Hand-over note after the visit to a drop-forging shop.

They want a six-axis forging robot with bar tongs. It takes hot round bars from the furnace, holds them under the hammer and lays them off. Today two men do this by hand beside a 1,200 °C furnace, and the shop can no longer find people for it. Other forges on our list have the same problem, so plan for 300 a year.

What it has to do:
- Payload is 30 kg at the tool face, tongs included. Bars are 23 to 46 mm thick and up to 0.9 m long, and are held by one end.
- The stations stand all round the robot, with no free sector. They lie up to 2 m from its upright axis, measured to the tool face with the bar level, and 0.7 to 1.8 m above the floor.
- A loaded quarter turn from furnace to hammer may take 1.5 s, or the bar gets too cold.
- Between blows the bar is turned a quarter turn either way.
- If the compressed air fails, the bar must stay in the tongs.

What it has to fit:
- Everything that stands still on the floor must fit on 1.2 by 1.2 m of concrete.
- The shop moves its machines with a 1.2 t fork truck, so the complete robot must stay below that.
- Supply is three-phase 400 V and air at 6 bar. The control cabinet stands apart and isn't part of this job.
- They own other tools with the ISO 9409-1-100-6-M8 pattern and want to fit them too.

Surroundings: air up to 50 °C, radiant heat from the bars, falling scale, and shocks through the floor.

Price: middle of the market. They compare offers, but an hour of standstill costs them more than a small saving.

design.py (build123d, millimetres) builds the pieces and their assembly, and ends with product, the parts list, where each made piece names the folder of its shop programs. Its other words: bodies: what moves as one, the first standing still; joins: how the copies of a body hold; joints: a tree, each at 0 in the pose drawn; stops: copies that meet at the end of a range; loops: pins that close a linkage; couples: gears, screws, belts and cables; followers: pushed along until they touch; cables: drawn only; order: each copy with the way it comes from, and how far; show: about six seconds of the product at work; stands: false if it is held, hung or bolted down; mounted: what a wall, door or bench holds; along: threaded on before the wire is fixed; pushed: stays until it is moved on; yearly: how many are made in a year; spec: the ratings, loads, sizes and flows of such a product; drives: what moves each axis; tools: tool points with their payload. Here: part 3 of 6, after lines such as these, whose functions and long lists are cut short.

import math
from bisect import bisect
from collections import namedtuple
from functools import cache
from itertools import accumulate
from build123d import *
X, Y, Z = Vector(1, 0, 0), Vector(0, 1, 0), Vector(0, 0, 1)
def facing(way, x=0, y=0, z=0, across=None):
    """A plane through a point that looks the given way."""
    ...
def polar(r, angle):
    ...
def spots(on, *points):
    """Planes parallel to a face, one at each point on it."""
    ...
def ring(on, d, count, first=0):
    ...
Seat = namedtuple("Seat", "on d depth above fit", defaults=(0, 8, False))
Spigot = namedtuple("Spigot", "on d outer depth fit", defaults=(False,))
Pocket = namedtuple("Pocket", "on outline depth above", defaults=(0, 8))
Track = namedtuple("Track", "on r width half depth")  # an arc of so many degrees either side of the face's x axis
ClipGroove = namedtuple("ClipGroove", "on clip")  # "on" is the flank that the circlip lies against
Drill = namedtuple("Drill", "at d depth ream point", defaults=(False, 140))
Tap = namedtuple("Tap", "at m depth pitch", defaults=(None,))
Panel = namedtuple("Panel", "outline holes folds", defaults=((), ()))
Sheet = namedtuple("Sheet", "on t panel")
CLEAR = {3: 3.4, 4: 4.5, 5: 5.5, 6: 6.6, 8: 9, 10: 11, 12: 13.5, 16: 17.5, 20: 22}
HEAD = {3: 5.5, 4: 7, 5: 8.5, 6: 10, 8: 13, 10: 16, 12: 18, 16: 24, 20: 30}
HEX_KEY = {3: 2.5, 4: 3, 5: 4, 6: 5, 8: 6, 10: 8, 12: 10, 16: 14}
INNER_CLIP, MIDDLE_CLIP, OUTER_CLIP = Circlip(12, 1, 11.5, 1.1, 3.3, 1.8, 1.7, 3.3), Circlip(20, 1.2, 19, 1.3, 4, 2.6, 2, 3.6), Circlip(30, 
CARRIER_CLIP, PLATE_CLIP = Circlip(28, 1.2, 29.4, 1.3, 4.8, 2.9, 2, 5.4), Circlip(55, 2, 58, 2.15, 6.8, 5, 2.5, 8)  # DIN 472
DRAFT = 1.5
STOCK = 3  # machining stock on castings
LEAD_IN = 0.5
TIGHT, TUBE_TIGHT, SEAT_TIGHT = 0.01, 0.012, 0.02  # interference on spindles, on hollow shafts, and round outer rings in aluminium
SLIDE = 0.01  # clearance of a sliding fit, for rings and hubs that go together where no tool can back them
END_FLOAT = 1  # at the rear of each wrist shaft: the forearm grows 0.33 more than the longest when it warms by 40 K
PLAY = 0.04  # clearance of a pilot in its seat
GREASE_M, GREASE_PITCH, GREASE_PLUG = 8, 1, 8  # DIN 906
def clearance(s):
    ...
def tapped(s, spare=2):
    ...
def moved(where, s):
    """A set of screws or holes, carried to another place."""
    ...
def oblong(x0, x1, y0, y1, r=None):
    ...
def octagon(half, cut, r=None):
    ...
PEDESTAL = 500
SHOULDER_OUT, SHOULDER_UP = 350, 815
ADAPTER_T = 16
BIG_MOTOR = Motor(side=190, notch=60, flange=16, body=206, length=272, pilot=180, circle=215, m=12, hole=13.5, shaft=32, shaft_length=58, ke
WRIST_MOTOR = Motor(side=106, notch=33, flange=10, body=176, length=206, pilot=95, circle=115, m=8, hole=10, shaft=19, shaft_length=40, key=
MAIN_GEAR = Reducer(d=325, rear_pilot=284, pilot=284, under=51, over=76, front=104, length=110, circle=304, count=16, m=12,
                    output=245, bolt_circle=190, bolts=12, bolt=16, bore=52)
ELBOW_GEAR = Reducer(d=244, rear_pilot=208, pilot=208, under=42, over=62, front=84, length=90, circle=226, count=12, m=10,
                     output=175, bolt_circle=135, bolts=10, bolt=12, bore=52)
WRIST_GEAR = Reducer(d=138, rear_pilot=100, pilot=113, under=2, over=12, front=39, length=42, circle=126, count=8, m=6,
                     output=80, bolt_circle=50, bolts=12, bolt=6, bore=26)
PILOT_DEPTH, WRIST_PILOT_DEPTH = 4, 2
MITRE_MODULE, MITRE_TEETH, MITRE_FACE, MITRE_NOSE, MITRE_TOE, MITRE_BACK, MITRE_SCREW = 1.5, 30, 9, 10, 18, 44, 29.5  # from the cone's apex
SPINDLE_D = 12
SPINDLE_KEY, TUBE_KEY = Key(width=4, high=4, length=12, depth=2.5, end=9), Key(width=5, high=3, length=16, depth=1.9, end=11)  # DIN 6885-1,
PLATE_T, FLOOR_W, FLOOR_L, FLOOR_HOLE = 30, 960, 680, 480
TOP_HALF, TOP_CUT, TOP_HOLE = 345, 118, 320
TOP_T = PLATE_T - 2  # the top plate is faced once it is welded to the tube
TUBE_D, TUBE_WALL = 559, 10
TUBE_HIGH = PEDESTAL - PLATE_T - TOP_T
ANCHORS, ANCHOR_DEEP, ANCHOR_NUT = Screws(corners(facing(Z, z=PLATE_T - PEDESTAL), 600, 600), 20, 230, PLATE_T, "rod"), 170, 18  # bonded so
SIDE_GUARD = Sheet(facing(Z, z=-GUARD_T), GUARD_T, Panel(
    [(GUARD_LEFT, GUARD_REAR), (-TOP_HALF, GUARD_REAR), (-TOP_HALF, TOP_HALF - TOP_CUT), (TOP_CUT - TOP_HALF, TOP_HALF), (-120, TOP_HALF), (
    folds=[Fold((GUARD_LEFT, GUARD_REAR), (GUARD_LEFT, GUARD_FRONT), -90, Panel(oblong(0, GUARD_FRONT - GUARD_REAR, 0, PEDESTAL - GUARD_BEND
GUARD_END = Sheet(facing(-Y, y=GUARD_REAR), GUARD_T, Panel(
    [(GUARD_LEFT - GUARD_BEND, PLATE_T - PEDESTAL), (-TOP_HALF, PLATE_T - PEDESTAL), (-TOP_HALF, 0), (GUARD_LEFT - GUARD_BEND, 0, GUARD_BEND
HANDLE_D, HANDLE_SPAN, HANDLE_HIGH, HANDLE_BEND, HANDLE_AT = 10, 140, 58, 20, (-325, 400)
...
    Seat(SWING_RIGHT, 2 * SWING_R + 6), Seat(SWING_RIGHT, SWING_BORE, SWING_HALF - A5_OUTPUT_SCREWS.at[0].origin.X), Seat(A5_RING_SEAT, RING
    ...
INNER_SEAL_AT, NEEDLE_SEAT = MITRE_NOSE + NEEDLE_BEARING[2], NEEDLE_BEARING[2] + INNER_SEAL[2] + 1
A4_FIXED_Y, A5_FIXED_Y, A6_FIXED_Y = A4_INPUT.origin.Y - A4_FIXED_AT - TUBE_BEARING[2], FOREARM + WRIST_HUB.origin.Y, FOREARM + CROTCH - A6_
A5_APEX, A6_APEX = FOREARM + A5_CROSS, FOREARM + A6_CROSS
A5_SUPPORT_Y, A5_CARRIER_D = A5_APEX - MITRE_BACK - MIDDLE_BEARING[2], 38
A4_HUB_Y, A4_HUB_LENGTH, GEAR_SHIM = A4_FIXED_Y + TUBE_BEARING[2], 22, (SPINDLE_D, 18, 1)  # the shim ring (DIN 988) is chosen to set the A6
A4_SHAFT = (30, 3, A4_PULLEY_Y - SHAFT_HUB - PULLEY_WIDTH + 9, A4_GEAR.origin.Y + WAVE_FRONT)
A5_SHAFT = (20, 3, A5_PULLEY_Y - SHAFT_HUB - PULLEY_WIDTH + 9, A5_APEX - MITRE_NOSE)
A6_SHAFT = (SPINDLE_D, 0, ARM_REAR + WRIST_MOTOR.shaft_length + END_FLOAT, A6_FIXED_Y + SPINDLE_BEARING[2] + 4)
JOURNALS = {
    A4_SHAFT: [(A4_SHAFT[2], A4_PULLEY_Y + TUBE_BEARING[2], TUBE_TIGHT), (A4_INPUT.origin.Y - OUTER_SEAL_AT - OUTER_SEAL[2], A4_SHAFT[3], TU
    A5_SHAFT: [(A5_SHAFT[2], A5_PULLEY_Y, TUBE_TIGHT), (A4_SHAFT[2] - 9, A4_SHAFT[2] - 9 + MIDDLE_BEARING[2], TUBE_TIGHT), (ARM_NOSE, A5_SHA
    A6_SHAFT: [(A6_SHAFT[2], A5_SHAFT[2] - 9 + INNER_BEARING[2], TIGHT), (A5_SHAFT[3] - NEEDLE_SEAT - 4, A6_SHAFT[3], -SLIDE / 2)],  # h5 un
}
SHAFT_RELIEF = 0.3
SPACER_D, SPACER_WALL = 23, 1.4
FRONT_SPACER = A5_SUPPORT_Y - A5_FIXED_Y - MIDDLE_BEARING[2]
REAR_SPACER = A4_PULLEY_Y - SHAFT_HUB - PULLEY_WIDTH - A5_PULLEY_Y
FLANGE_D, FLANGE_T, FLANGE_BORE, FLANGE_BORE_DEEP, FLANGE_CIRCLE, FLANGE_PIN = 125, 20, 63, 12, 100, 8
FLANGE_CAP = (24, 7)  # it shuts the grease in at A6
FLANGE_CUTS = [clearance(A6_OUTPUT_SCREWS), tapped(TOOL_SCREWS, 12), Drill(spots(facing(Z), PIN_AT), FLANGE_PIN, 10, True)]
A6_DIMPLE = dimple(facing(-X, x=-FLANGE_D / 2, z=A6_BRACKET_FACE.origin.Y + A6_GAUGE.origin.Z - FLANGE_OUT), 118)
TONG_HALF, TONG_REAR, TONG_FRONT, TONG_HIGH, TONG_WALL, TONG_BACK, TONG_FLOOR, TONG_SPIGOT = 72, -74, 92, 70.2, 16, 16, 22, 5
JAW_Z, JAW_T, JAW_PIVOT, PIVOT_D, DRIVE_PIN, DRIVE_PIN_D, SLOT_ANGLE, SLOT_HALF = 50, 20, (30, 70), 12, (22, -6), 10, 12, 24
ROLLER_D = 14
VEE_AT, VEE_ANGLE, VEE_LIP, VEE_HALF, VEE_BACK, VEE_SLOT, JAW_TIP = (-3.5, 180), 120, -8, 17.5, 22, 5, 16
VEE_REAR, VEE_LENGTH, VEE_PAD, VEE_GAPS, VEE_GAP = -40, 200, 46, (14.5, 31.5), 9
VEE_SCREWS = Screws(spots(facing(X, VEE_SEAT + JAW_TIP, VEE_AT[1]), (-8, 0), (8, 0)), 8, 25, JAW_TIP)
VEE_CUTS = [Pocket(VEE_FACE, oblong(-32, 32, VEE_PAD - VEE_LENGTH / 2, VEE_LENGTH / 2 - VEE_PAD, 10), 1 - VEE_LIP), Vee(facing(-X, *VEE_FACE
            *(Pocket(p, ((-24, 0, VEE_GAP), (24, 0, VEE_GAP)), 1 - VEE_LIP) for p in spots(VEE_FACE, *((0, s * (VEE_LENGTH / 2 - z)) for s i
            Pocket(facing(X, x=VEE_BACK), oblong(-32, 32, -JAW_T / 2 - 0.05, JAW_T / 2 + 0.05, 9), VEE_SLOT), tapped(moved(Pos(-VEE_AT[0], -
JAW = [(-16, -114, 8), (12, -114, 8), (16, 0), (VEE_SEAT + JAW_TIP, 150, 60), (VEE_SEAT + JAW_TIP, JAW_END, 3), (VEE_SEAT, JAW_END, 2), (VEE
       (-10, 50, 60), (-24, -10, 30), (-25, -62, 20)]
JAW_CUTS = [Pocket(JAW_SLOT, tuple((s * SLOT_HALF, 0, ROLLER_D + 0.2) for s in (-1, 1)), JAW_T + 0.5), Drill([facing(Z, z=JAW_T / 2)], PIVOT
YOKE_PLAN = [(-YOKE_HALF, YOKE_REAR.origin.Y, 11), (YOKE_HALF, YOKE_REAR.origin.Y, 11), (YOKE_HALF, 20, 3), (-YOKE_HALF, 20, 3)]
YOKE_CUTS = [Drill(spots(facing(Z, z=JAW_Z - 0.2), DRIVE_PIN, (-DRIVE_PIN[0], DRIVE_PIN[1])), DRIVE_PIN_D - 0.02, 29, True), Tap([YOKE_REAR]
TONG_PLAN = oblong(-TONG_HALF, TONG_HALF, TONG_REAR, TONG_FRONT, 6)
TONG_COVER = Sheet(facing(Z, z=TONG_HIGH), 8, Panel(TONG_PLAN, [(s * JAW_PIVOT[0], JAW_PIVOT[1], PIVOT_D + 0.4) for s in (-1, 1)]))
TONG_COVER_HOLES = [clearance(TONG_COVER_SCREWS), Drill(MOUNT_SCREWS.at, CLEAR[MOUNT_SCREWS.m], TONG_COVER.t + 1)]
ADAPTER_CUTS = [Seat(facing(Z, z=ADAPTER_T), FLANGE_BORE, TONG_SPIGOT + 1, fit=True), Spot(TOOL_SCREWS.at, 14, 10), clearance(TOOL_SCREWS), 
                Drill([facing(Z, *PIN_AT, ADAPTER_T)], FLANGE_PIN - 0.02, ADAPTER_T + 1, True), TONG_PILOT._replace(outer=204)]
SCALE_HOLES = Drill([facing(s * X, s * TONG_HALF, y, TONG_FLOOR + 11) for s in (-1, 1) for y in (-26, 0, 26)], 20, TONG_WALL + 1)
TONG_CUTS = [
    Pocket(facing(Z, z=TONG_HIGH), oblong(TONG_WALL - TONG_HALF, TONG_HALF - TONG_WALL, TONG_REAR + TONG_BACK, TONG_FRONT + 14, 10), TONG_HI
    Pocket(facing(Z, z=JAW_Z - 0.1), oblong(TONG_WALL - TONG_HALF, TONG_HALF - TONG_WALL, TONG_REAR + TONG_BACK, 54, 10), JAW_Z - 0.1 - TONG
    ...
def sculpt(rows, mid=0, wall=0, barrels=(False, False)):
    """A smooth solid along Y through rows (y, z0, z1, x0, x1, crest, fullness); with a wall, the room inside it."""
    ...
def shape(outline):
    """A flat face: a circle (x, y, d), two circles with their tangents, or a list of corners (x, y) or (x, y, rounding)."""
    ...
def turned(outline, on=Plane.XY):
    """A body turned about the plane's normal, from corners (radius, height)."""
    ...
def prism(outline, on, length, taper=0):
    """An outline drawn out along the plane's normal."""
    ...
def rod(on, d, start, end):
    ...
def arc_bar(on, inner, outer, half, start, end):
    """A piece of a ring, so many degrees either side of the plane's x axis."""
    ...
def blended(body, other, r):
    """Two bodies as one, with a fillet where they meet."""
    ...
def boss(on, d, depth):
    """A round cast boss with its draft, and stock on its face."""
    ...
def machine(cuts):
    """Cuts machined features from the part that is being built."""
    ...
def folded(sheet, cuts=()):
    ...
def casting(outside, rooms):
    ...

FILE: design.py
@cache
def column_outside():
    under, hub = PLATE_UNDER, A1_UNDER.origin.Z - STOCK
    with BuildPart() as column:
        dome = sculpt(COLUMN_ROWS, COLUMN_MID, barrels=(False, True)).split(facing(Z, z=PLATE_TOP - 4))
        well = Solid.extrude(facing(Z, *OPENING_AT, A1_MOTOR.origin.Z) * Face(Wire.make_ellipse(*(r + 0.5 for r in OPENING))), Z * 400)
        opened = dome.cut(well).solid()
        dome = opened.fillet(OPENING_ROUND, new_edges(dome, well, combined=opened))
        # plate with the rim for the guard, and the hub on the A1 reducer
        plate = turned([(0, hub), (140, hub), (148, under), (COLUMN_RIM_R - 18, under, 4), (COLUMN_RIM_R - 16, COLUMN_RIM_BOTTOM, 2), (COLUMN_RIM_R + 2, COLUMN_RIM_BOTTOM), (COLUMN_RIM_R + STOCK, under),
                        (PLATE_R, under, 2), (PLATE_R, PLATE_TOP, 3), (0, PLATE_TOP)])
        add(blended(dome, plate, 8))
        add(prism(oblong(-200, 200, -400, PLATE_REAR), facing(Z, z=under - 10), 40), mode=Mode.SUBTRACT)
        # lug for the A1 zero notch, pad for the rating plate, and the ledge under the cable outlet
        add(prism(NOTCH_LUG, facing(Z, z=under), PLATE_TOP + 0.5 - under, 2).fuse(prism([(x, -y, r) for x, y, r in NOTCH_LUG], facing(-Z, z=under), under - NOTCH_UNDER, 2)))
        add(prism(oblong(-RATING_W / 2 - 1, RATING_W / 2 + 1, -RATING_H / 2 - 1, RATING_H / 2 + 1, 3), RATING_PAD, -12))
        add(prism(oblong(-LEDGE_HALF, LEDGE_HALF, LEDGE_REAR, -130, 8), facing(Z, z=PLATE_TOP - 2), LEDGE_Z + STOCK + 2 - PLATE_TOP))
        # walls for the fork pockets, each tied to the dome by two ribs
        outer, half = FORK_PAD + STOCK, FORK_PAD_HALF
        wall = [(130, -half), (outer, -half, 8), (outer, half, 8), (130, half), (130, half - 20), (outer - 36, half - 20, 8), (outer - 36, 20 - half, 8), (130, 20 - half)]
        for turn in FORK_TURNS:
            add(turn * prism(wall, facing(Z, z=PLATE_TOP - 2), FORK_PAD_TOP + 2 - PLATE_TOP))
            add([turn * prism(oblong(130, outer - 6, y - FORK_LIP, y + FORK_LIP, 6), facing(Z, z=FORK_PAD_TOP), -FORK_LIP_T) for y in (-half, half)])
        # pad for the trailing stop's track, and the lugs behind its buffers
        pad = STOP_TRACK.width / 2 + TRACK_WALL
        add(arc_bar(STOP_TRACK.on, STOP_TRACK.r - pad, STOP_TRACK.r + pad, STOP_TRACK.half - 2, STOP_TRACK.on.origin.Z - under - 2, STOCK))
        add([prism(lug, facing(Z, z=STOP_BOTTOM - STOCK), under + 2 + STOCK - STOP_BOTTOM) for lug in A1_LUGS])
        add([rod(p, 26, STOP_BOTTOM - under - 2, STOCK) for p in COLUMN_FEET])
        # ring round the A2 reducer
        add(turned([(0, -90), (SHOULDER_RING - 8, -90), (SHOULDER_RING, -30), (SHOULDER_RING, STOCK + 2), (0, STOCK + 2)], A2_FACE))
        # room for the link arm's hub, and for its back when it leans to the rear
        add(rod(A2_FACE, 2 * LINK_ROOM, STOCK, 150), mode=Mode.SUBTRACT)
        add(prism(oblong(0, 500, -100, BACK_ROOM), LINK_BACK, 150), mode=Mode.SUBTRACT)
        # lugs behind the A2 buffers: the rear one on the dome's wall and the fork rib, the front one on the plate and the neck
        rear, front = A2_BUFFERS
        side = A2_BUFFER.d / 2 + 3
        add(prism([(-side, -64), (side, -64), (side, side, side - 3), (-side, side, side - 3)], rear, -38))
        y, z = rear.origin.Y, rear.origin.Z
        add(prism([(y + 24, z - 36), (y + 32, 680, 6), (y - 3, 680, 8), (y - 22, z - 18)], facing(X, x=130), 90))
        y, z = front.origin.Y, front.origin.Z + side
        add(prism([(y, z, 3), (y, PLATE_TOP - 4), (y - 110, PLATE_TOP - 4), (y - 30, z, 12)], facing(X, x=90), front.origin.X + side - 90))
    return column.part


@cache
def column_rooms():
    floor = A1_MOTOR.origin.Z
    with BuildPart() as dome:
        add(sculpt(COLUMN_ROWS[2:10], COLUMN_MID, COLUMN_WALL))
        split(bisect_by=facing(Z, z=PLATE_TOP + 8), keep=Keep.TOP)
        add(rod(A2_FACE, 2 * SHOULDER_RING - 12, -400, 200), mode=Mode.SUBTRACT)
        add(rod(A2_FACE, 2 * LINK_ROOM + 24, -58, 200), mode=Mode.SUBTRACT)
        add(prism(oblong(0, 500, -100, BACK_ROOM + 12), LINK_BACK.offset(-12), 150), mode=Mode.SUBTRACT)
        with BuildSketch(facing(Z, *OPENING_AT, floor - 10)):
            Ellipse(*OPENING)
        extrude(amount=360)
        add(boss(TOWER_TOP, 2 * TOWER_R, TOWER_TOP.origin.Z - PLATE_TOP), mode=Mode.SUBTRACT)
    window = prism(SIDE_WINDOW, facing(X, x=90), 92)
    tower = rod(Plane.XY, TOWER_BORE, COLUMN_RIM_BOTTOM, floor + 10)
    slot = prism(oblong(-90, 90, -300, -190, 14), facing(Z, z=COLUMN_RIM_BOTTOM - 2), 110)
    riser = prism(oblong(-75, -15, -14, 14, 12), Plane((0, -215, 545), X, (0, 0.7, 0.7)), 110)
    seat, pilot = A2_GEAR.origin.X + MAIN_GEAR.under, MAIN_GEAR.rear_pilot / 2
    face = A2_MOTOR.origin.X
    shoulder = turned([(0, -240), (SHOULDER_RECESS + 4, -240), (SHOULDER_RECESS - 2, face - STOCK, 8), (80, face - STOCK), (80, face + 32), (pilot + 2, face + 32, 5), (pilot + 2, seat - 20), (pilot - STOCK, seat - 15),
                       (pilot - STOCK, seat + STOCK), (MAIN_GEAR.d / 2 - 2, seat + STOCK), (MAIN_GEAR.d / 2 - 2, SHOULDER_FACE + 10), (0, SHOULDER_FACE + 10)], facing(X, 0, SHOULDER_OUT, SHOULDER_UP))
    return [dome.part, window, tower, slot, riser, shoulder]


def make_column():
    with BuildPart() as column:
        add(casting(column_outside(), column_rooms()))
        machine([TIE_HOLES, *COLUMN_CUTS, *COLUMN_HOLES])
    return column.part


@cache
def link_outside():
    with BuildPart() as link:
        add(blended(sculpt(LINK_ROWS, LINK_MID, barrels=(True, True)), prism([(y, -z, r) for y, z, r in STOP_LUG], facing(-X, x=176), 176 - LUG_FACE, 2), 12))
        add(prism([(y, -z, *r) for y, z, *r in HUB_LUG], facing(-X, x=LINK_MID), LINK_MID - LUG_FACE, DRAFT).fuse(prism(HUB_LUG, facing(X, x=LINK_MID), 10, DRAFT)))
        add(boss(SHOULDER_JOINT, 2 * SHOULDER_HUB - 24, 60))
        add(boss(ELBOW_JOINT, 2 * ELBOW_HUB - 10, 40))
        foot = A2_GAUGE.origin
        ends = ((-X, LINK_MID - foot.X + STOCK), (X, 12))
        add(Solid.fuse(*(prism(((0, 0, 40), (40, 0, 64)), Plane((LINK_MID, foot.Y, foot.Z), (0, -foot.Y, -foot.Z), way), length, 2) for way, length in ends)))
        for hub in (SHOULDER_JOINT, ELBOW_JOINT):
            add(turned([(0, -HUB_DISH[1]), (HUB_DISH[0] / 2, -HUB_DISH[1], 4), (HUB_DISH[0] / 2 + 2, 10), (0, 10)], hub), mode=Mode.SUBTRACT)
    return link.part


def link_well(cover, d, floor):
    """The cored well through which a reducer's screws are reached, dished in its middle."""
    deep = floor - cover.origin.X
    return turned([(0, deep - WELL_DISH), (0.22 * d, deep - WELL_DISH), (0.29 * d, deep), (d / 2 + 2, deep), (d / 2 + 1, -30), (d / 2 - 1, 45), (0, 45)], cover)


@cache
def link_rooms():
    with BuildPart() as room:
        add(sculpt(LINK_ROWS, LINK_MID, LINK_WALL, (True, True)))
        for screws, cover, well in ((A2_OUTPUT_SEATS, SHOULDER_COVER.on, SHOULDER_WELL), (A3_OUTPUT_SEATS, ELBOW_COVER.on, ELBOW_WELL)):
            floor = facing(X, screws.at[0].origin.X + STOCK, cover.origin.Y)
            add([rod(floor, well + 16, -60, 0), rod(cover, well + 110, -24, 20)], mode=Mode.SUBTRACT)
            add(link_well(cover, well, floor.origin.X))
    return [room.part]


def make_link_arm():
    with BuildPart() as link:
        add(casting(link_outside(), link_rooms()))
        machine([GREASE_PORTS, *LINK_CUTS])
    return link.part


@cache
def arm_outside():
    face = A3_FACE.origin.X + STOCK
    with BuildPart() as arm:
        drum = turned([(0, 5), (ELBOW_RING - 22, 5), (ELBOW_RING + 1, 75, 120), (ELBOW_RING - 1, face), (0, face)], facing(X))
        add(blended(blended(sculpt(ARM_ROWS), sculpt(POD_ROWS), 12), drum, 25))
        add(Solid.make_loft([Wire.make_polygon([(-20, y, z - 2), (x, y, z), (-70, y, z + 45), (-20, y, z + 45)]) for y, x, z in ARM_CREASE]))
        for p in A3_BUFFERS:
            # a rib out from the ring, with the buffer's seat as one of its drafted flanks
            outward = p.x_dir * math.copysign(1, p.x_dir.dot(p.origin))
            flank = Plane(p.origin - outward * 80, p.z_dir, outward)
            up = math.copysign(1, flank.y_dir.X)
            add(prism([(0, -60 * up), (0, 21 * up, 1), (-26, 21 * up, 4), (-34, -60 * up)], flank, 104))
        foot = A3_GAUGE.origin
        add(prism([(-24, 0, 14), (34, -55), (34, 55)], Plane((face - 1, foot.Y, foot.Z), (0, -foot.Y, -foot.Z), -X), face - 1 - foot.X + STOCK))
        add(prism(oblong(-56, 56, -30, 30, 14), SPLITTER.offset(-25), 25 + STOCK, 2))
        add(boss(PURGE_PORT, 44, 14))
        add(prism(ENTRY_BOSS, facing(-X, *ENTRY_FACE.offset(STOCK).origin), 80, -DRAFT))
        for p in spots(facing(Z, z=DECK_Z), *DECK_BOSSES) + spots(facing(Z, z=PILLAR_FOOT), *PILLARS):
            add(boss(p, 34, 16))
    return arm.part

@cache
def arm_rooms():
    motor, seat, pilot = A3_MOTOR.origin.X, A3_GEAR.origin.X + ELBOW_GEAR.under, ELBOW_GEAR.rear_pilot / 2
    with BuildPart() as pod:
        add(sculpt(POD_ROWS[:4], wall=ARM_WALL))
        split(bisect_by=facing(Y, y=POD_REAR + MOTOR_WALL), keep=Keep.TOP)
    with BuildPart() as room:
        add(sculpt(ARM_ROWS, wall=ARM_WALL))
        split(bisect_by=facing(Y, y=ARM_REAR + MOTOR_WALL), keep=Keep.TOP)
        split(bisect_by=NOSE.offset(-27), keep=Keep.BOTTOM)
        add(pod.part)
        # the barrel that carries the A3 motor and reducer crosses the room, and a web on it carries the outer shaft's bearing
        add(turned([(0, -150), (ELBOW_RECESS + 14, -150), (ELBOW_RECESS + 12, motor + 10, 6), (119, motor + 12), (119, motor + 30, 5), (100, motor + 32, 6), (100, 48, 6), (118, 56, 6),
                    (118, 72), (134, 80, 6), (134, 160), (0, 160)], facing(X)), mode=Mode.SUBTRACT)
        add(prism(oblong(-130, 130, -70, 38), WEB_FACE.offset(-WEB_T), WEB_T + STOCK), mode=Mode.SUBTRACT)
        add(prism(ENTRY_BOSS, ENTRY_FACE.offset(-ENTRY_WALL), ENTRY_WALL), mode=Mode.SUBTRACT)
        add(prism(oblong(-58, 58, -30, 30, 26), ENTRY_FACE.offset(-ENTRY_WALL), -60))
        add(prism(oblong(-14, 14, -145, -90), facing(X, x=A3_PORT[0].origin.X - 14), 44), mode=Mode.SUBTRACT)
    elbow = turned([(0, -130), (ELBOW_RECESS + 10, -130), (ELBOW_RECESS, motor - STOCK, 2), (86, motor - STOCK), (86, 62), (pilot - STOCK, 68), (pilot - STOCK, seat + STOCK),
                    (ELBOW_GEAR.d / 2 - 1, seat + STOCK), (ELBOW_GEAR.d / 2 - 1, 165), (0, 165)], facing(X))
    mouths = [rod(p, WRIST_MOTOR.pilot - 2 * STOCK, -MOTOR_WALL - 6, 10) for p in WRIST_MOTORS]
    return [room.part, elbow, *mouths, rod(NOSE, WRIST_GEAR.d - 2 * STOCK, -35, 10)]


def make_arm_housing():
    with BuildPart() as arm:
        add(casting(arm_outside(), arm_rooms()))
        machine([ARM_PORTS, *ARM_CUTS, *ARM_HOLES])
    return arm.part


@cache
def wrist_outside():
    with BuildPart() as body:
        add(sculpt(WRIST_ROWS))
        add(boss(WRIST_HUB, A4_BEARING[0] + 2 * STOCK, 32))
        for s in (-1, 1):
            add(prism(cheek(-1), facing(s * X, x=s * FORK_GAP), CHEEK_OUT + STOCK - FORK_GAP, DRAFT))
        add(rod(facing(X, x=-FORK_GAP), 2 * SWING_R + 2, -2, A5_BOSS))
        add(prism(((60, 0, 56), (A5_GAUGE.origin.Y, 0, 21)), facing(X, x=FORK_GAP), A5_GAUGE.origin.X + STOCK - FORK_GAP, DRAFT))
    return body.part


def wrist_rooms():
    back = A4_RING_SEAT.origin.Y + STOCK
    gears = prism(oblong(-52, 52, -52, 52, 18), facing(Y, y=back), CROTCH - 16 - back)
    belts = [prism(cheek(CHEEK_RIM + STOCK), p.offset(CHEEK_FLOOR + STOCK - CHEEK_OUT), 24) for p in CHEEKS]
    bores = [rod(p, CARTRIDGE_D - 2 * STOCK, 45, CHEEK_OUT) for p in CARTRIDGES]
    return [gears, rod(WRIST_HUB, 22, -55, 10), rod(facing(Y, y=CROTCH), CARRIER_D - 6, -20, 10), *belts, *bores, rod(facing(-X), WRIST_GEAR.pilot - 2 * STOCK, 45, CHEEK_OUT)]


def make_wrist_body():
    with BuildPart() as body:
        add(casting(wrist_outside(), wrist_rooms()))
        machine([*WRIST_CUTS, A4_DIMPLE])
    return body.part


@cache
def swing_outside():
    end = SWING_END.origin.Y + STOCK
    with BuildPart() as housing:
        add(turned([(0, SWING_LEFT.origin.X - STOCK), (SWING_R - 2, SWING_LEFT.origin.X - STOCK), (SWING_R, 0), (SWING_R - 2, SWING_HALF + STOCK), (0, SWING_HALF + STOCK)], facing(X)))
        add(turned([(0, 10), (54, 10), (56, 86, 8), (SWING_NOSE_R, 93, 4), (SWING_NOSE_R, end), (0, end)], facing(Y, across=Z)))
        for s in (-1, 1):
            add(prism(oblong(SWING_R + 8, end + 1, -40, 40), facing(s * X, x=s * SWING_FLAT), 10), mode=Mode.SUBTRACT)
        add(turned([(0, STOCK), (WRIST_GEAR.pilot / 2 - STOCK, STOCK, 4), (WRIST_GEAR.pilot / 2 - 2, 25), (0, 25)], SWING_JOINT), mode=Mode.SUBTRACT)
    return housing.part


def swing_rooms():
    floor, mouth = A5_OUTPUT_SCREWS.at[0].origin.X + STOCK, SWING_BORE / 2 - STOCK
    return [turned([(0, floor), (SWING_R - 14, floor, 12), (SWING_R - 14, 39, 12), (mouth, 39), (mouth, SWING_HALF + 10), (0, SWING_HALF + 10)], facing(X)),
            turned([(0, 0), (28, 0), (28, CHEEK_FLOOR + STOCK), (46, CHEEK_FLOOR + STOCK), (47, SWING_END.origin.Y + 10), (0, SWING_END.origin.Y + 10)], facing(Y))]


def make_swing_housing():
    with BuildPart() as housing:
        add(casting(swing_outside(), swing_rooms()))
        machine(SWING_CUTS)
    return housing.part


def box_outside():
    with BuildPart() as box:
        add(prism(oblong(-BOX_W / 2, BOX_W / 2, -BOX_H / 2, BOX_H / 2, 10), BOX_MOUTH, BOX_DEEP + 4, 1.2))
        add(prism(oblong(-BOX_W / 2 - 5, 0, -73, 73, 3), BOX_MOUTH, BOX_DEEP + 4, 1.2))
    return box.part


def box_rooms():
    with BuildPart() as room:
        add(prism(box_plan(BOX_WALL, BOX_CORNER), BOX_MOUTH, BOX_DEEP - BOX_FLOOR, 2))
        fillet(room.edges().group_by(Axis.Z)[0], 2)
    return [room.part]


def make_junction_box():
    with BuildPart() as box:
        add(casting(box_outside(), box_rooms()))
        machine(BOX_CUTS)
    return box.part


# ---------------------------------------------------------------- plate, tube and sheet pieces

FLOOR_PLATE = Sheet(facing(Z, z=-PEDESTAL), PLATE_T, Panel(oblong(-FLOOR_W / 2, FLOOR_W / 2, -FLOOR_L / 2, FLOOR_L / 2, 10), [(0, 0, FLOOR_HOLE)]))
TOP_PLATE = Sheet(facing(Z, z=-TOP_T), PLATE_T, Panel(octagon(TOP_HALF, TOP_CUT), [(0, 0, TOP_HOLE)]))
HOUSING_CUTS = [tapped(BONDING_SCREWS), tapped(COVER_SCREWS), tapped(TOOL_PLATE_SCREWS), *(tapped(moved(p.location, BOX_SCREWS)) for p in BOXES)]
TOOL_PLATE_CUTS = [clearance(TOOL_PLATE_SCREWS), *(tapped(socket_screws(p, TOOL_PLUG)) for p in TOOL_SOCKETS)]
DECK_CUTS = [Drill(DECK_SCREWS.at + PILLAR_SCREWS.at, CLEAR[DECK_SCREWS.m], DECK_T + 1), Drill(RETRACTOR_SCREWS.at, CLEAR[RETRACTOR_SCREWS.m], DECK_T + 1)]
DECK_HOLES = [Drill(AIR_PORTS, AIR_M + 0.5, DECK_T + 1), *(tapped(s) for s in (SHIELD_SCREWS, LAMP_SCREWS, DECK_HOSE_SCREWS, *DECK_UNIT_SCREWS))]
PRESSURE_RING = Sheet(Plane.XY, RING_T, Panel((0, 0, RING_D), [(0, 0, RING_BORE)]))
FITTED_SHIM = Sheet(Plane.XY, SHIM_T, Panel((0, 0, WRIST_GEAR.output - 1), [(0, 0, WRIST_GEAR.bore)]))
RING_HOLES, SHIM_HOLES = [Drill(ring(facing(Z, z=sheet.t), WRIST_GEAR.bolt_circle, WRIST_GEAR.bolts), CLEAR[WRIST_GEAR.bolt], sheet.t + 1) for sheet in (PRESSURE_RING, FITTED_SHIM)]


def make_floor_plate():
    return folded(FLOOR_PLATE, [clearance(ANCHORS)])


def make_top_plate():
    return folded(TOP_PLATE, [TOP_PLATE_FACE, *TOP_PLATE_CUTS])


def tube(d, wall, length):
    with BuildPart() as part:
        with BuildSketch():
            Circle(d / 2)
            Circle(d / 2 - wall, mode=Mode.SUBTRACT)
        extrude(amount=length)
    return part.part


def box_tube(w, h, wall, length):
    with BuildPart() as part:
        with BuildSketch():
            RectangleRounded(w, h, 2 * wall)
            RectangleRounded(w - 2 * wall, h - 2 * wall, wall, mode=Mode.SUBTRACT)
        extrude(amount=length)
    return part.part


def make_pedestal_tube():
    return tube(TUBE_D, TUBE_WALL, TUBE_HIGH)


def make_side_guard():
    return folded(SIDE_GUARD)


def make_side_guard_end():
    return folded(GUARD_END)


def make_guard_handle():
    with BuildPart() as handle:
        with BuildLine(Plane.XZ) as way:
            FilletPolyline((0, 0), (0, HANDLE_HIGH), (HANDLE_SPAN, HANDLE_HIGH), (HANDLE_SPAN, 0), radius=HANDLE_BEND)
        with BuildSketch():
            Circle(HANDLE_D / 2)
        sweep(path=way.wire())
    return handle.part


def make_cable_duct():
    return folded(DUCT)


def make_cable_duct_side():
    return folded(DUCT_SIDE)


def half_shell(size, middle, screws, window=None, cuts=()):
    with BuildPart() as guard:
        with BuildSketch(Plane.XZ.rotated((0, 0, middle - GUARD_SPAN / 2))):
            add(shape(oblong(size.r, size.r + size.t, size.bottom, size.top)))
        revolve(axis=Axis.Z, revolution_arc=GUARD_SPAN)
        if window:
            half, low, high = window
            add(prism([(0, 0), polar(2 * size.r, middle - half), polar(2 * size.r, middle + half)], facing(Z, z=low), high - low), mode=Mode.SUBTRACT)
        machine([clearance(screws), *cuts])
    return guard.part


def make_lower_guard():
    return half_shell(LOWER_GUARD, 270, LOWER_GUARD_SCREWS, GUARD_WINDOW, [GUARD_PIN_HOLES])


def make_front_guard():
    return half_shell(LOWER_GUARD, 90, LOWER_GUARD_SCREWS)


def make_upper_guard():
    return half_shell(UPPER_GUARD, 0, UPPER_GUARD_SCREWS)


def make_connector_housing():
    return folded(HOUSING, HOUSING_CUTS)


def make_housing_roof():
    return folded(HOUSING_ROOF)


def make_housing_cover():
    return folded(HOUSING_COVER, [clearance(COVER_SCREWS)])


def make_connector_plate():
    return folded(TOOL_PLATE, TOOL_PLATE_CUTS)


def make_gauge_stand():
    return box_tube(STAND_W, STAND_L, STAND_WALL, STAND_HIGH)


def make_gauge_plate():
    return folded(GAUGE_PLATE, GAUGE_PLATE_CUTS)


def make_notch_plate():
    return folded(NOTCH_PLATE, [clearance(NOTCH_SCREW)])


def make_rating_plate():
    return folded(RATING_PLATE, [clearance(RATING_SCREWS)])


def make_stop_cover():
    return folded(STOP_COVER, [clearance(STOP_COVER_SCREWS)])


def make_belt_cover():
    return folded(BELT_COVER, [clearance(BELT_COVER_SCREWS)])


def make_outlet_cover():
    return folded(OUTLET, [clearance(OUTLET_SCREWS)])


def make_fork_pocket():
    return box_tube(FORK_W, FORK_H, FORK_WALL, FORK_LENGTH)


def make_fork_foot():
    return folded(FORK_FOOT, [clearance(FORK_BOLTS)])


def make_fork_gusset():
    return folded(FORK_GUSSET)


def make_shoulder_cover():
    return folded(SHOULDER_COVER, [clearance(SHOULDER_COVER_SCREWS)])


def make_elbow_cover():
    return folded(ELBOW_COVER, [clearance(ELBOW_COVER_SCREWS)])


def make_valve_deck():
    return folded(DECK, DECK_CUTS + DECK_HOLES)


def make_deck_pillar():
    return tube(PILLAR_D, PILLAR_WALL, DECK_Z - PILLAR_FOOT)


def make_retractor_pillar():
    return tube(POST_D, POST_WALL, POST_HIGH)


def make_seal_keeper():
    return folded(SEAL_KEEPER, [clearance(KEEPER_SCREWS)])


def make_pressure_ring():
    return folded(PRESSURE_RING, [RING_HOLES])


def make_fitted_shim():
    return folded(FITTED_SHIM, [SHIM_HOLES])


def make_heat_shield():
    return folded(SHIELD, [clearance(SHIELD_SCREWS)])


def make_lamp_bracket():
    return folded(LAMP_BRACKET, [clearance(LAMP_SCREWS)])


# ---------------------------------------------------------------- turned pieces: diameters with the height at which each ends, outside and inside


def stepped(start, steps, inside=False, lead=LEAD_IN):
    """The outline of a row of diameters, each free edge with its lead-in chamfer."""
    way, points = -1 if inside else 1, []
    for k, (d, end) in enumerate(steps):
        r = d / 2
        free = [k == 0 or (d - steps[k - 1][0]) * way > 0, k == len(steps) - 1 or (d - steps[k + 1][0]) * way > 0]
        points += [(r - way * lead, start), (r, start + lead)] if free[0] else [(r, start)]
        points += [(r, end - lead), (r - way * lead, end)] if free[1] else [(r, end)]
        start = end
    return points


Lathe = namedtuple("Lathe", "start outside inside lead", defaults=((), LEAD_IN))
MOTOR_PLATE = Lathe(-MOTOR_PLATE_T, [(MOTOR_PLATE_D - PLAY, 0)], [(TOWER_BORE, -MOTOR_SEAT), (BIG_MOTOR.pilot, 0)])
A4_OUTPUT, A4_BEARING_END = WRIST_GEAR.length - WRIST_GEAR.over, ROOT_SEAT + A4_BEARING[2]
ROOT = Lathe(0, [(ROOT_D, ROOT_SPLIT)], [(WRIST_GEAR.pilot, WRIST_GEAR.front - WRIST_GEAR.over), (A4_SEAL[1], ROOT_SEAT), (A4_BEARING[1] + 2 * SLIDE, ROOT_SPLIT)])
BEARING_COVER = Lathe(ROOT_SPLIT + NIP, [(ROOT_D - 3, ROOT_LENGTH)], [(A4_BEARING[1] + 2 * SLIDE, A4_BEARING_END), (A4_SEAL[1], ROOT_LENGTH)])
MIDDLE_SEAL_AT, HUB_DISC_END = A4_OUTPUT + HUB_DISC_T - 2, A4_OUTPUT + HUB_DISC_T - NIP
HUB_DISC = Lathe(A4_OUTPUT - WRIST_PILOT_DEPTH, [(A4_SEAL[0], ROOT_SEAT), (HUB_D, HUB_DISC_END)],
                 [(WRIST_GEAR.output, A4_OUTPUT + SHIM_T), (24, MIDDLE_SEAL_AT - MIDDLE_SEAL[2]), (MIDDLE_SEAL[1], HUB_DISC_END)], 0.3)
HUB_DISC_CUTS = [clearance(output_screws(facing(Z, z=-WRIST_GEAR.over), WRIST_GEAR, 0, HUB_DISC_T))]
SEAL_SLEEVE = Lathe(A4_BEARING_END, [(A4_SEAL[0], ROOT_LENGTH + 1)], [(HUB_D - 0.04, ROOT_LENGTH + 1)])  # hardened and ground, for the lip of the A4 seal
INPUT_FLANGE, INPUT_LIP = -A5_GEAR.origin.X - WRIST_GEAR.under, INPUT_BEARING_AT + SPINDLE_BEARING[2]
INPUT_BOSS = 40
INPUT_PLATE = Lathe(INPUT_SEAL_AT, [(INPUT_BOSS, INPUT_FLANGE), (WRIST_GEAR.d, INPUT_FLANGE + INPUT_PLATE_T), (110, INPUT_LIP + 1)],
                    [(SPINDLE_BEARING[1] - SEAT_TIGHT, INPUT_LIP), (CARTRIDGE_BORE, INPUT_LIP + 1)])
INPUT_RECESS = Spigot(facing(-Z, z=INPUT_FLANGE), INPUT_BOSS, WRIST_GEAR.rear_pilot, INPUT_BEARING_AT - INPUT_FLANGE)
INPUT_GROOVE = ClipGroove(facing(-Z, z=INPUT_BEARING_AT), CARRIER_CLIP)
A4_FILL, A5_FILL = (Tap([facing(Z, x=x, z=z)], GREASE_M, 14, GREASE_PITCH) for x, z in ((41, A4_PLATE_WEB), (30, INPUT_LIP + 1)))
A4_PLATE_END = OUTER_SEAL_AT + OUTER_SEAL[2] + 2
A4_PLATE = Lathe(0, [(WRIST_GEAR.d - 1, INPUT_PLATE_T), (110, A4_PLATE_WEB), (68, A4_PLATE_END)],
                 [(WRIST_GEAR.rear_pilot, WRIST_GEAR.under + 1), (TUBE_BEARING[1] - SEAT_TIGHT, A4_FIXED_AT + TUBE_BEARING[2]), (OUTER_SEAL[1], A4_PLATE_END - 2), (36, A4_PLATE_END)])
A4_PLATE_HOLES = [clearance(moved(A4_INPUT.location.inverse() * NOSE.location, A4_CASE_SCREWS)), A4_FILL]
A4_PLATE_GROOVE, CARRIER_GROOVE = ClipGroove(facing(-Z, z=A4_FIXED_AT), PLATE_CLIP), ClipGroove(facing(-Z, z=A6_FIXED_AT), CARRIER_CLIP)
CARRIER_END = A6_FIXED_AT + SPINDLE_BEARING[2] + 4
BEARING_CARRIER = Lathe(0, [(CARRIER_D + 2 * SEAT_TIGHT, CARRIER_T), (40, CARRIER_END)],
                        [(CARRIER_CAP[0], CARRIER_CAP[1] + 1), (SPINDLE_BEARING[1] - SEAT_TIGHT, A6_FIXED_AT + SPINDLE_BEARING[2]), (CARTRIDGE_BORE, CARRIER_END)])

A5_CARRIER_END = A5_CROSS - MITRE_BACK - A4_RING_SEAT.origin.Y
A5_CARRIER = Lathe(-PILOT_DEPTH, [(WRIST_BORE - 2 * SLIDE, 0), (RING_D, RING_T), (A5_CARRIER_D, A5_CARRIER_END)],
                   [(SPACER_D + 1, A5_CARRIER_END - MIDDLE_BEARING[2] - END_FLOAT), (MIDDLE_BEARING[1] + SLIDE, A5_CARRIER_END)])
CARTRIDGE = Lathe(MITRE_BACK, [(A5_BEARING[0] - 2 * SLIDE, MITRE_BACK + A5_BEARING[2]), (CARTRIDGE_D - PLAY, CHEEK_FLOOR), (CARTRIDGE_FLANGE, CARTRIDGE_END)],
                  [(SPINDLE_BEARING[1] - TIGHT, MITRE_BACK + SPINDLE_BEARING[2]), (CARTRIDGE_BORE, CARTRIDGE_END - SPINDLE_BEARING[2]), (SPINDLE_BEARING[1] - TIGHT, CARTRIDGE_END)])
SPINDLE = Lathe(MITRE_TOE, [(SPINDLE_D + TIGHT, SPINDLE_END)])
FLANGE = Lathe(-FLANGE_T - WRIST_PILOT_DEPTH, [(FLANGE_D, 0)], [(WRIST_GEAR.output, -FLANGE_T), (FLANGE_CAP[0], -FLANGE_BORE_DEEP), (FLANGE_BORE, 0)])
GAUGE, GAUGE_POST = (Lathe(-GAUGE_STUD, [(GAUGE_M, 0), (d, high - 14), (d - 5, high)]) for d, high in (GAUGE_SIZE, POST_SIZE))
RELIEF_D, RELIEF_W, GAUGE_PIN = 7.7, 3, 4
POST_BORE = Drill([facing(Z, z=POST_SIZE[1])], 8, 50)


def lathed(size, cuts=()):
    bore = stepped(size.start, size.inside, True, size.lead)[::-1] or [(0, size.outside[-1][1]), (0, size.start)]
    with BuildPart() as part:
        with BuildSketch(Plane.XZ):
            add(shape(stepped(size.start, size.outside, lead=size.lead) + bore))
        revolve(axis=Axis.Z)
        machine(cuts)
    return part.part


def keyseats(start, end, d=SPINDLE_D, key=SPINDLE_KEY):
    slot = tuple((s * (key.length - key.width + 0.1) / 2, 0, key.width - 0.02) for s in (-1, 1))  # P9
    return [Pocket(facing(X, x=d / 2, z=z, across=Z), slot, key.depth) for z in (start + key.end, end - key.end)]


def length_of(shaft):
    return shaft[3] - shaft[2]


def clip_grooves(shaft, clip, behind, ahead):
    """Grooves for circlips behind and ahead of these places along the arm."""
    return [ClipGroove(facing(way, z=y - shaft[2]), clip) for way, places in ((-Z, behind), (Z, ahead)) for y in places]


SPINDLE_CUTS = keyseats(MITRE_TOE, SPINDLE_END)
A4_SHAFT_CUTS = keyseats(0, A4_HUB_Y + A4_HUB_LENGTH - A4_SHAFT[2], A4_SHAFT[0], TUBE_KEY)
A5_SHAFT_CUTS = keyseats(0, length_of(A5_SHAFT) - NEEDLE_SEAT, A5_SHAFT[0], TUBE_KEY)
A6_SHAFT_CUTS = keyseats(0, A6_APEX - MITRE_TOE - A6_SHAFT[2])
A4_GROOVES = clip_grooves(A4_SHAFT, OUTER_CLIP, [A4_FIXED_Y], [A4_HUB_Y + A4_HUB_LENGTH])
A5_GROOVES = clip_grooves(A5_SHAFT, MIDDLE_CLIP, [A5_FIXED_Y], [A5_APEX - MITRE_TOE])
A6_GROOVES = clip_grooves(A6_SHAFT, INNER_CLIP, [A6_APEX - MITRE_BACK - GEAR_SHIM[2], A6_FIXED_Y], [A6_FIXED_Y + SPINDLE_BEARING[2]])
A4_SHAFT_SEAT = Seat(facing(Z, z=length_of(A4_SHAFT)), TUBE_SEAL[1], TUBE_SEAL[2], fit=True)
A5_SHAFT_SEAT = Seat(facing(Z, z=length_of(A5_SHAFT)), NEEDLE_BEARING[1] - TUBE_TIGHT, NEEDLE_SEAT, fit=True)  # N6 round the drawn cup
A5_INPUT_END = -SPINDLE_END - A5_GEAR.origin.X
A5_INPUT_CUTS = keyseats(A5_INPUT_END, 0)[:1]


def make_wrist_root():
    return lathed(ROOT, ROOT_CUTS + ROOT_HOLES)


def make_bearing_cover():
    return lathed(BEARING_COVER, BEARING_COVER_CUTS)


def make_hub_disc():
    return lathed(HUB_DISC, HUB_DISC_CUTS)


def make_seal_sleeve():
    return lathed(SEAL_SLEEVE)


def make_input_plate():
    return lathed(INPUT_PLATE, [INPUT_RECESS, INPUT_GROOVE, *INPUT_PLATE_CUTS, A5_FILL])


def make_a4_input_plate():
    return lathed(A4_PLATE, [A4_PLATE_GROOVE, *A4_PLATE_HOLES])


def make_a5_bearing_carrier():
    return lathed(A5_CARRIER, [RING_HOLES])


def make_a6_bearing_carrier():
    return lathed(BEARING_CARRIER, [CARRIER_GROOVE])


def make_motor_plate():
    return lathed(MOTOR_PLATE, MOTOR_PLATE_CUTS)


def make_gear_cartridge():
    return lathed(CARTRIDGE, CARTRIDGE_CUTS)


def make_gear_spindle():
    return lathed(SPINDLE, [*SPINDLE_CUTS, tapped(WAVE_SCREW)])


def make_tool_flange():
    return lathed(FLANGE, [*FLANGE_CUTS, A6_DIMPLE])


def gauge(size, cuts=()):
    with BuildPart() as cartridge:
        add(lathed(size, cuts))
        add(turned(oblong(RELIEF_D / 2, GAUGE_M, -RELIEF_W, 0)), mode=Mode.SUBTRACT)
        Hole(GAUGE_PIN / 2)
    return cartridge.part


def make_gauge_cartridge():
    return gauge(GAUGE)


def make_gauge_post():
    return gauge(GAUGE_POST, [POST_BORE])


def shaft_outline(shaft):
    """The journals of a drive shaft, with a ramp at each end and the relieved lengths between them."""
    r, low, points = shaft[0] / 2, (shaft[0] - SHAFT_RELIEF) / 2, []
    for start, end, over in JOURNALS[shaft]:
        z0, z1 = max(start - shaft[2], LEAD_IN), min(end - shaft[2], length_of(shaft) - LEAD_IN)
        points += [(low, z0 - LEAD_IN), (r + over / 2, z0), (r + over / 2, z1), (low, z1 + LEAD_IN)]
    return points


def drive_shaft(size, cuts):
    with BuildPart() as shaft:
        with BuildSketch(Plane.XZ):
            add(shape([*shaft_outline(size), (0, length_of(size)), (0, 0)]))
        revolve(axis=Axis.Z)
        machine(cuts)
        if size[1]:
            Hole(size[0] / 2 - size[1])
    return shaft.part


def make_front_spacer():
    return tube(SPACER_D, SPACER_WALL, FRONT_SPACER)


def make_rear_spacer():
    return tube(SPACER_D, SPACER_WALL, REAR_SPACER)


def make_a4_shaft():
    return drive_shaft(A4_SHAFT, [*A4_SHAFT_CUTS, *A4_GROOVES, A4_SHAFT_SEAT])


def make_a5_shaft():
    return drive_shaft(A5_SHAFT, [*A5_SHAFT_CUTS, *A5_GROOVES, A5_SHAFT_SEAT])


def make_a6_shaft():
    return drive_shaft(A6_SHAFT, A6_SHAFT_CUTS + A6_GROOVES)


# ---------------------------------------------------------------- milled pieces

Block = namedtuple("Block", "outline bottom top rounding", defaults=(0,))
BOX_LID = Block(oblong(-BOX_W / 2, BOX_W / 2, -BOX_H / 2, BOX_H / 2, 10), BOX_DEEP, BOX_DEEP + LID_T, 4)
WRIST_COVER = Block(cheek(), 0, WRIST_COVER_T, WRIST_COVER_ROUND)
TONG_BODY = Block(TONG_PLAN, -TONG_SPIGOT, TONG_HIGH)
TONG_JAW = Block(JAW, -JAW_T / 2, JAW_T / 2)
JAW_VEE = Block(oblong(VEE_LIP, VEE_BACK, -VEE_HALF, VEE_HALF), VEE_REAR, VEE_REAR + VEE_LENGTH)
TONG_YOKE = Block(YOKE_PLAN, TONG_FLOOR + 0.1, JAW_Z - 0.2)
TONG_ADAPTER = Block(oblong(-TONG_HALF, TONG_HALF, -FLANGE_D / 2, FLANGE_D / 2, 12), -TONG_SPIGOT, ADAPTER_T)


def mirrored(half):
    """An outline from its right half; a corner on the middle line stands once."""
    return half + [(-x, *rest) for x, *rest in half[::-1] if x]


def on_tangent(r, angle, x):
    """The point at x on the line that touches a circle so many degrees right of its top."""
    return x, (r - x * math.sin(math.radians(angle))) / math.cos(math.radians(angle))


SLIDER_IN, SLIDER_OUT = (STOP_TRACK.r + s * (STOP_TRACK.width / 2 - SLIDER_PLAY) for s in (-1, 1))
SLIDER_TOP = STOP_TRACK.on.origin.Z + STOP_TRACK.depth - SLIDER_PLAY
TRAILING_STOP = Block(mirrored([(STOP_RIB_HALF, SLIDER_TIP, 2), (*on_tangent(SLIDER_IN, SLIDER_HALF - 4, STOP_RIB_HALF), 9), (*polar(SLIDER_IN / math.cos(math.radians(4)), 90 - SLIDER_HALF), 2),
                                (*polar(SLIDER_OUT / math.cos(math.radians(1)), 90 - SLIDER_HALF), 2), (*on_tangent(SLIDER_OUT, SLIDER_HALF - 1, 0), SLIDER_OUT)]), STOP_BOTTOM + 0.1, SLIDER_TOP)
TRAILING_STOP_CUTS = [Pocket(facing(Z, z=SLIDER_TOP), oblong(-38, 38, SLIDER_TIP - 14, SLIDER_IN + 2, 10), STOP_TRACK.depth + 1)]
GAUGE_HOLDER = Block(oblong(1, HOLDER_REACH + 9, -12, 12, 3), 0, HOLDER_T)
GAUGE_HOLDER_CUTS = [clearance(HOLDER_SCREWS), Tap([A4_GAUGE], GAUGE_M, HOLDER_T), Pocket(facing(-Z), oblong(ROOT_SPLIT + 3, HOLDER_REACH + 22, -24, 24, 10), HOLDER_T - GAUGE_STUD)]
GAUGE_BRACKET = Block(oblong(50, A6_GAUGE.origin.X, -32, 32, 3), 0, A6_GAUGE.origin.Z + 10)
GAUGE_BRACKET_CUTS = [Pocket(facing(Z, z=GAUGE_BRACKET.top), oblong(36, A6_GAUGE.origin.X - 12, -46, 46, 10), GAUGE_BRACKET.top - A6_BRACKET_FOOT),
                      Track(facing(Z, z=A6_BRACKET_FOOT), r=48, width=19, half=40, depth=A6_BRACKET_FOOT + 0.5), Drill(moved(A6_BRACKET_FACE.location.inverse(), A6_BRACKET_SCREWS).at, CLEAR[WRIST_GEAR.m], A6_BRACKET_FOOT + 1)]
GAUGE_BRACKET_HOLE = Tap([A6_GAUGE], GAUGE_M, 15)
PORT_COVER = Block(mirrored([(26, PORT_COVER_R, 3), (*on_tangent(ROOT_D / 2, 14, 26), 1), (*on_tangent(ROOT_D / 2, 14, 0), ROOT_D / 2)]), PORT_COVER_Z - 13, PORT_COVER_Z + 13)
PORT_COVER_HOLES = Drill(PORT_COVER_SCREWS.at, CLEAR[PORT_COVER_SCREWS.m], PORT_COVER_SCREWS.grip + 3)


def milled(block, cuts):
    with BuildPart() as part:
        with BuildSketch(Plane.XY.offset(block.bottom)):
            add(shape(block.outline))
        extrude(amount=block.top - block.bottom)
        if block.rounding:
            fillet(part.edges().group_by(Axis.Z)[-1], block.rounding)
        machine(cuts)
    return part.part


def make_box_lid():
    return milled(BOX_LID, [*LID_CUTS, clearance(LID_SCREWS)])


def make_wrist_cover():
    return milled(WRIST_COVER, [*WRIST_COVER_CUTS, clearance(CHEEK_SCREWS), tapped(COVER_HOSE_SCREWS)])


def make_trailing_stop():
    return milled(TRAILING_STOP, TRAILING_STOP_CUTS)


def make_gauge_holder():
    return milled(GAUGE_HOLDER, GAUGE_HOLDER_CUTS)


def make_gauge_bracket():
    return milled(GAUGE_BRACKET, [*GAUGE_BRACKET_CUTS, GAUGE_BRACKET_HOLE])


def make_port_cover():
    return milled(PORT_COVER, [PORT_COVER_HOLES])


def make_tong_adapter():
    return milled(TONG_ADAPTER, ADAPTER_CUTS)


def make_tong_body():
    return milled(TONG_BODY, [*TONG_CUTS, SCALE_HOLES])


def make_tong_jaw():
    return milled(TONG_JAW, [*JAW_CUTS, clearance(VEE_SCREWS)])


def make_jaw_vee():
    return milled(JAW_VEE, VEE_CUTS)


def make_tong_yoke():
    return milled(TONG_YOKE, YOKE_CUTS)


def make_tong_cover():
    return folded(TONG_COVER, TONG_COVER_HOLES)


# ---------------------------------------------------------------- bought parts


@cache
def make_screw(kind, m, length):
    with BuildPart() as screw:
        add(turned([(0, -length), (m / 2 - 0.6, -length), (m / 2, 0.6 - length), (m / 2, 0), (0, 0)]))
        if kind == "ISO4017":
            with BuildSketch():
                RegularPolygon(HEAD[m] / 2, 6, major_radius=False)
            extrude(amount=0.625 * m)
        elif kind == "DIN921":
            add(turned([(0, 0), (1.25 * m, 0), (1.25 * m, 0.6 * m, 0.15 * m), (0, 0.6 * m)]))
            add(prism(oblong(-2 * m, 2 * m, -m / 8, m / 8), Plane.XY.offset(0.3 * m), m), mode=Mode.SUBTRACT)
        elif kind == "ISO7380":
            add(turned([(0, 0), (0.95 * m, 0), (0.95 * m, 0.17 * m, 0.15 * m), (0.42 * m, 0.55 * m), (0, 0.55 * m)]))
            with BuildSketch(Plane.XY.offset(0.55 * m)):
                RegularPolygon(m / 3, 6, major_radius=False)
            extrude(amount=-0.35 * m, mode=Mode.SUBTRACT)
        else:
            top = m if kind == "ISO4762" else 0
            if top:
                add(turned([(0, 0), (HEAD[m] / 2, 0), (HEAD[m] / 2, 0.9 * m), (HEAD[m] / 2 - 0.1 * m, m), (0, m)]))
            with BuildSketch(Plane.XY.offset(top)):
                RegularPolygon((HEX_KEY[m] if top else m / 2) / 2, 6, major_radius=False)
            extrude(amount=-0.5 * m, mode=Mode.SUBTRACT)
    return screw.part


def make_washer():
    return tube(37, 8, WASHER_T)


def make_heavy_washer(m):
    return tube(HEAVY_WASHER[m], (HEAVY_WASHER[m] - m - 1) / 2, HEAVY_WASHER_T)


def make_drive_roller():
    return tube(ROLLER_D, (ROLLER_D - DRIVE_PIN_D - PLAY) / 2, JAW_T)


@cache
def make_dowel(d, length):
    return lathed(Lathe(0, [(d, length)]))


def make_anchor_rod():
    # The rod goes on below the floor by ANCHOR_DEEP; that length and its mass are left out with the concrete round it
    return lathed(Lathe(0, [(ANCHORS.m, ANCHORS.length - ANCHOR_DEEP)], lead=1.5))


def make_foot_pin(flattened=False):
    r, land = (FOOT_PIN_D - SLIDE) / 2, FOOT_PIN_LAND / 2
    with BuildPart() as pin:
        add(turned([(0, 0), (r, 0), (r, FOOT_PIN_HIGH - 3), (r - 0.8, FOOT_PIN_HIGH), (0, FOOT_PIN_HIGH)]))
        if flattened:
            waist = land + r * math.tan(math.radians(30))
            add(prism(mirrored([(0, -waist), (r, -land), (r, land), (0, waist)]), Plane.XY, FOOT_PIN_HIGH), mode=Mode.INTERSECT)
        add(turned([(0, 0), (FOOT_PIN_SHANK / 2, 0), (FOOT_PIN_SHANK / 2, 1 - FOOT_PIN_SHANK), (FOOT_PIN_SHANK / 2 - LEAD_IN, -FOOT_PIN_SHANK), (0, -FOOT_PIN_SHANK)]))
    return pin.part


def make_circlip(clip):
    """It lies on the floor of its groove, and thins toward its lugs."""
    out, eye, below = math.copysign(1, clip.d - clip.groove), clip.gap / 2 + clip.hole, (Align.CENTER, Align.MAX)

    def band(shift, width):
        small, large = sorted([(0, 0, clip.groove), (0, out * shift, clip.groove + 2 * out * width)], key=lambda circle: circle[2])
        return shape(large) - shape(small)

    with BuildPart() as circlip:
        with BuildSketch():
            add(band(0, clip.lug))
            Rectangle(2 * (eye + clip.hole), clip.groove, align=below, mode=Mode.INTERSECT)
            add(band(0.2 * clip.back, 0.8 * clip.back))
            Rectangle(clip.gap, clip.groove, align=below, mode=Mode.SUBTRACT)
            with Locations(*((s * eye, -math.sqrt((clip.groove / 2 + out * (clip.lug - clip.hole)) ** 2 - eye**2)) for s in (-1, 1))):
                Circle(clip.hole / 2, mode=Mode.SUBTRACT)
        extrude(amount=clip.t)
    return circlip.part


def make_gear_shim():
    return tube(GEAR_SHIM[1], (GEAR_SHIM[1] - GEAR_SHIM[0] - 0.1) / 2, GEAR_SHIM[2])


def make_key(size):
    with BuildPart() as key:
        with BuildSketch():
            SlotOverall(size.length, size.width)
        extrude(amount=size.high)
    return key.part


def key_bar(d, width, start, end, room=0):
    """A key standing out of a shaft toward +x; with room, the keyway of its hub."""
    return prism(oblong(0, d / 2 + {4: 1.5, 5: 1.1, 6: 2.5, 10: 3}[width] + room, -width / 2, width / 2), Plane.XY.offset(start), end - start)


def motor_sockets(motor):
    """The power socket and the resolver socket on a motor's side."""
    places = [(10, motor.body - 40), (0, motor.body + 22)] if motor.side > 150 else [(-16, motor.body - 22), (16, motor.body - 22)]
    return [facing(X, motor.side / 2 + 4, y, z) for y, z in places]
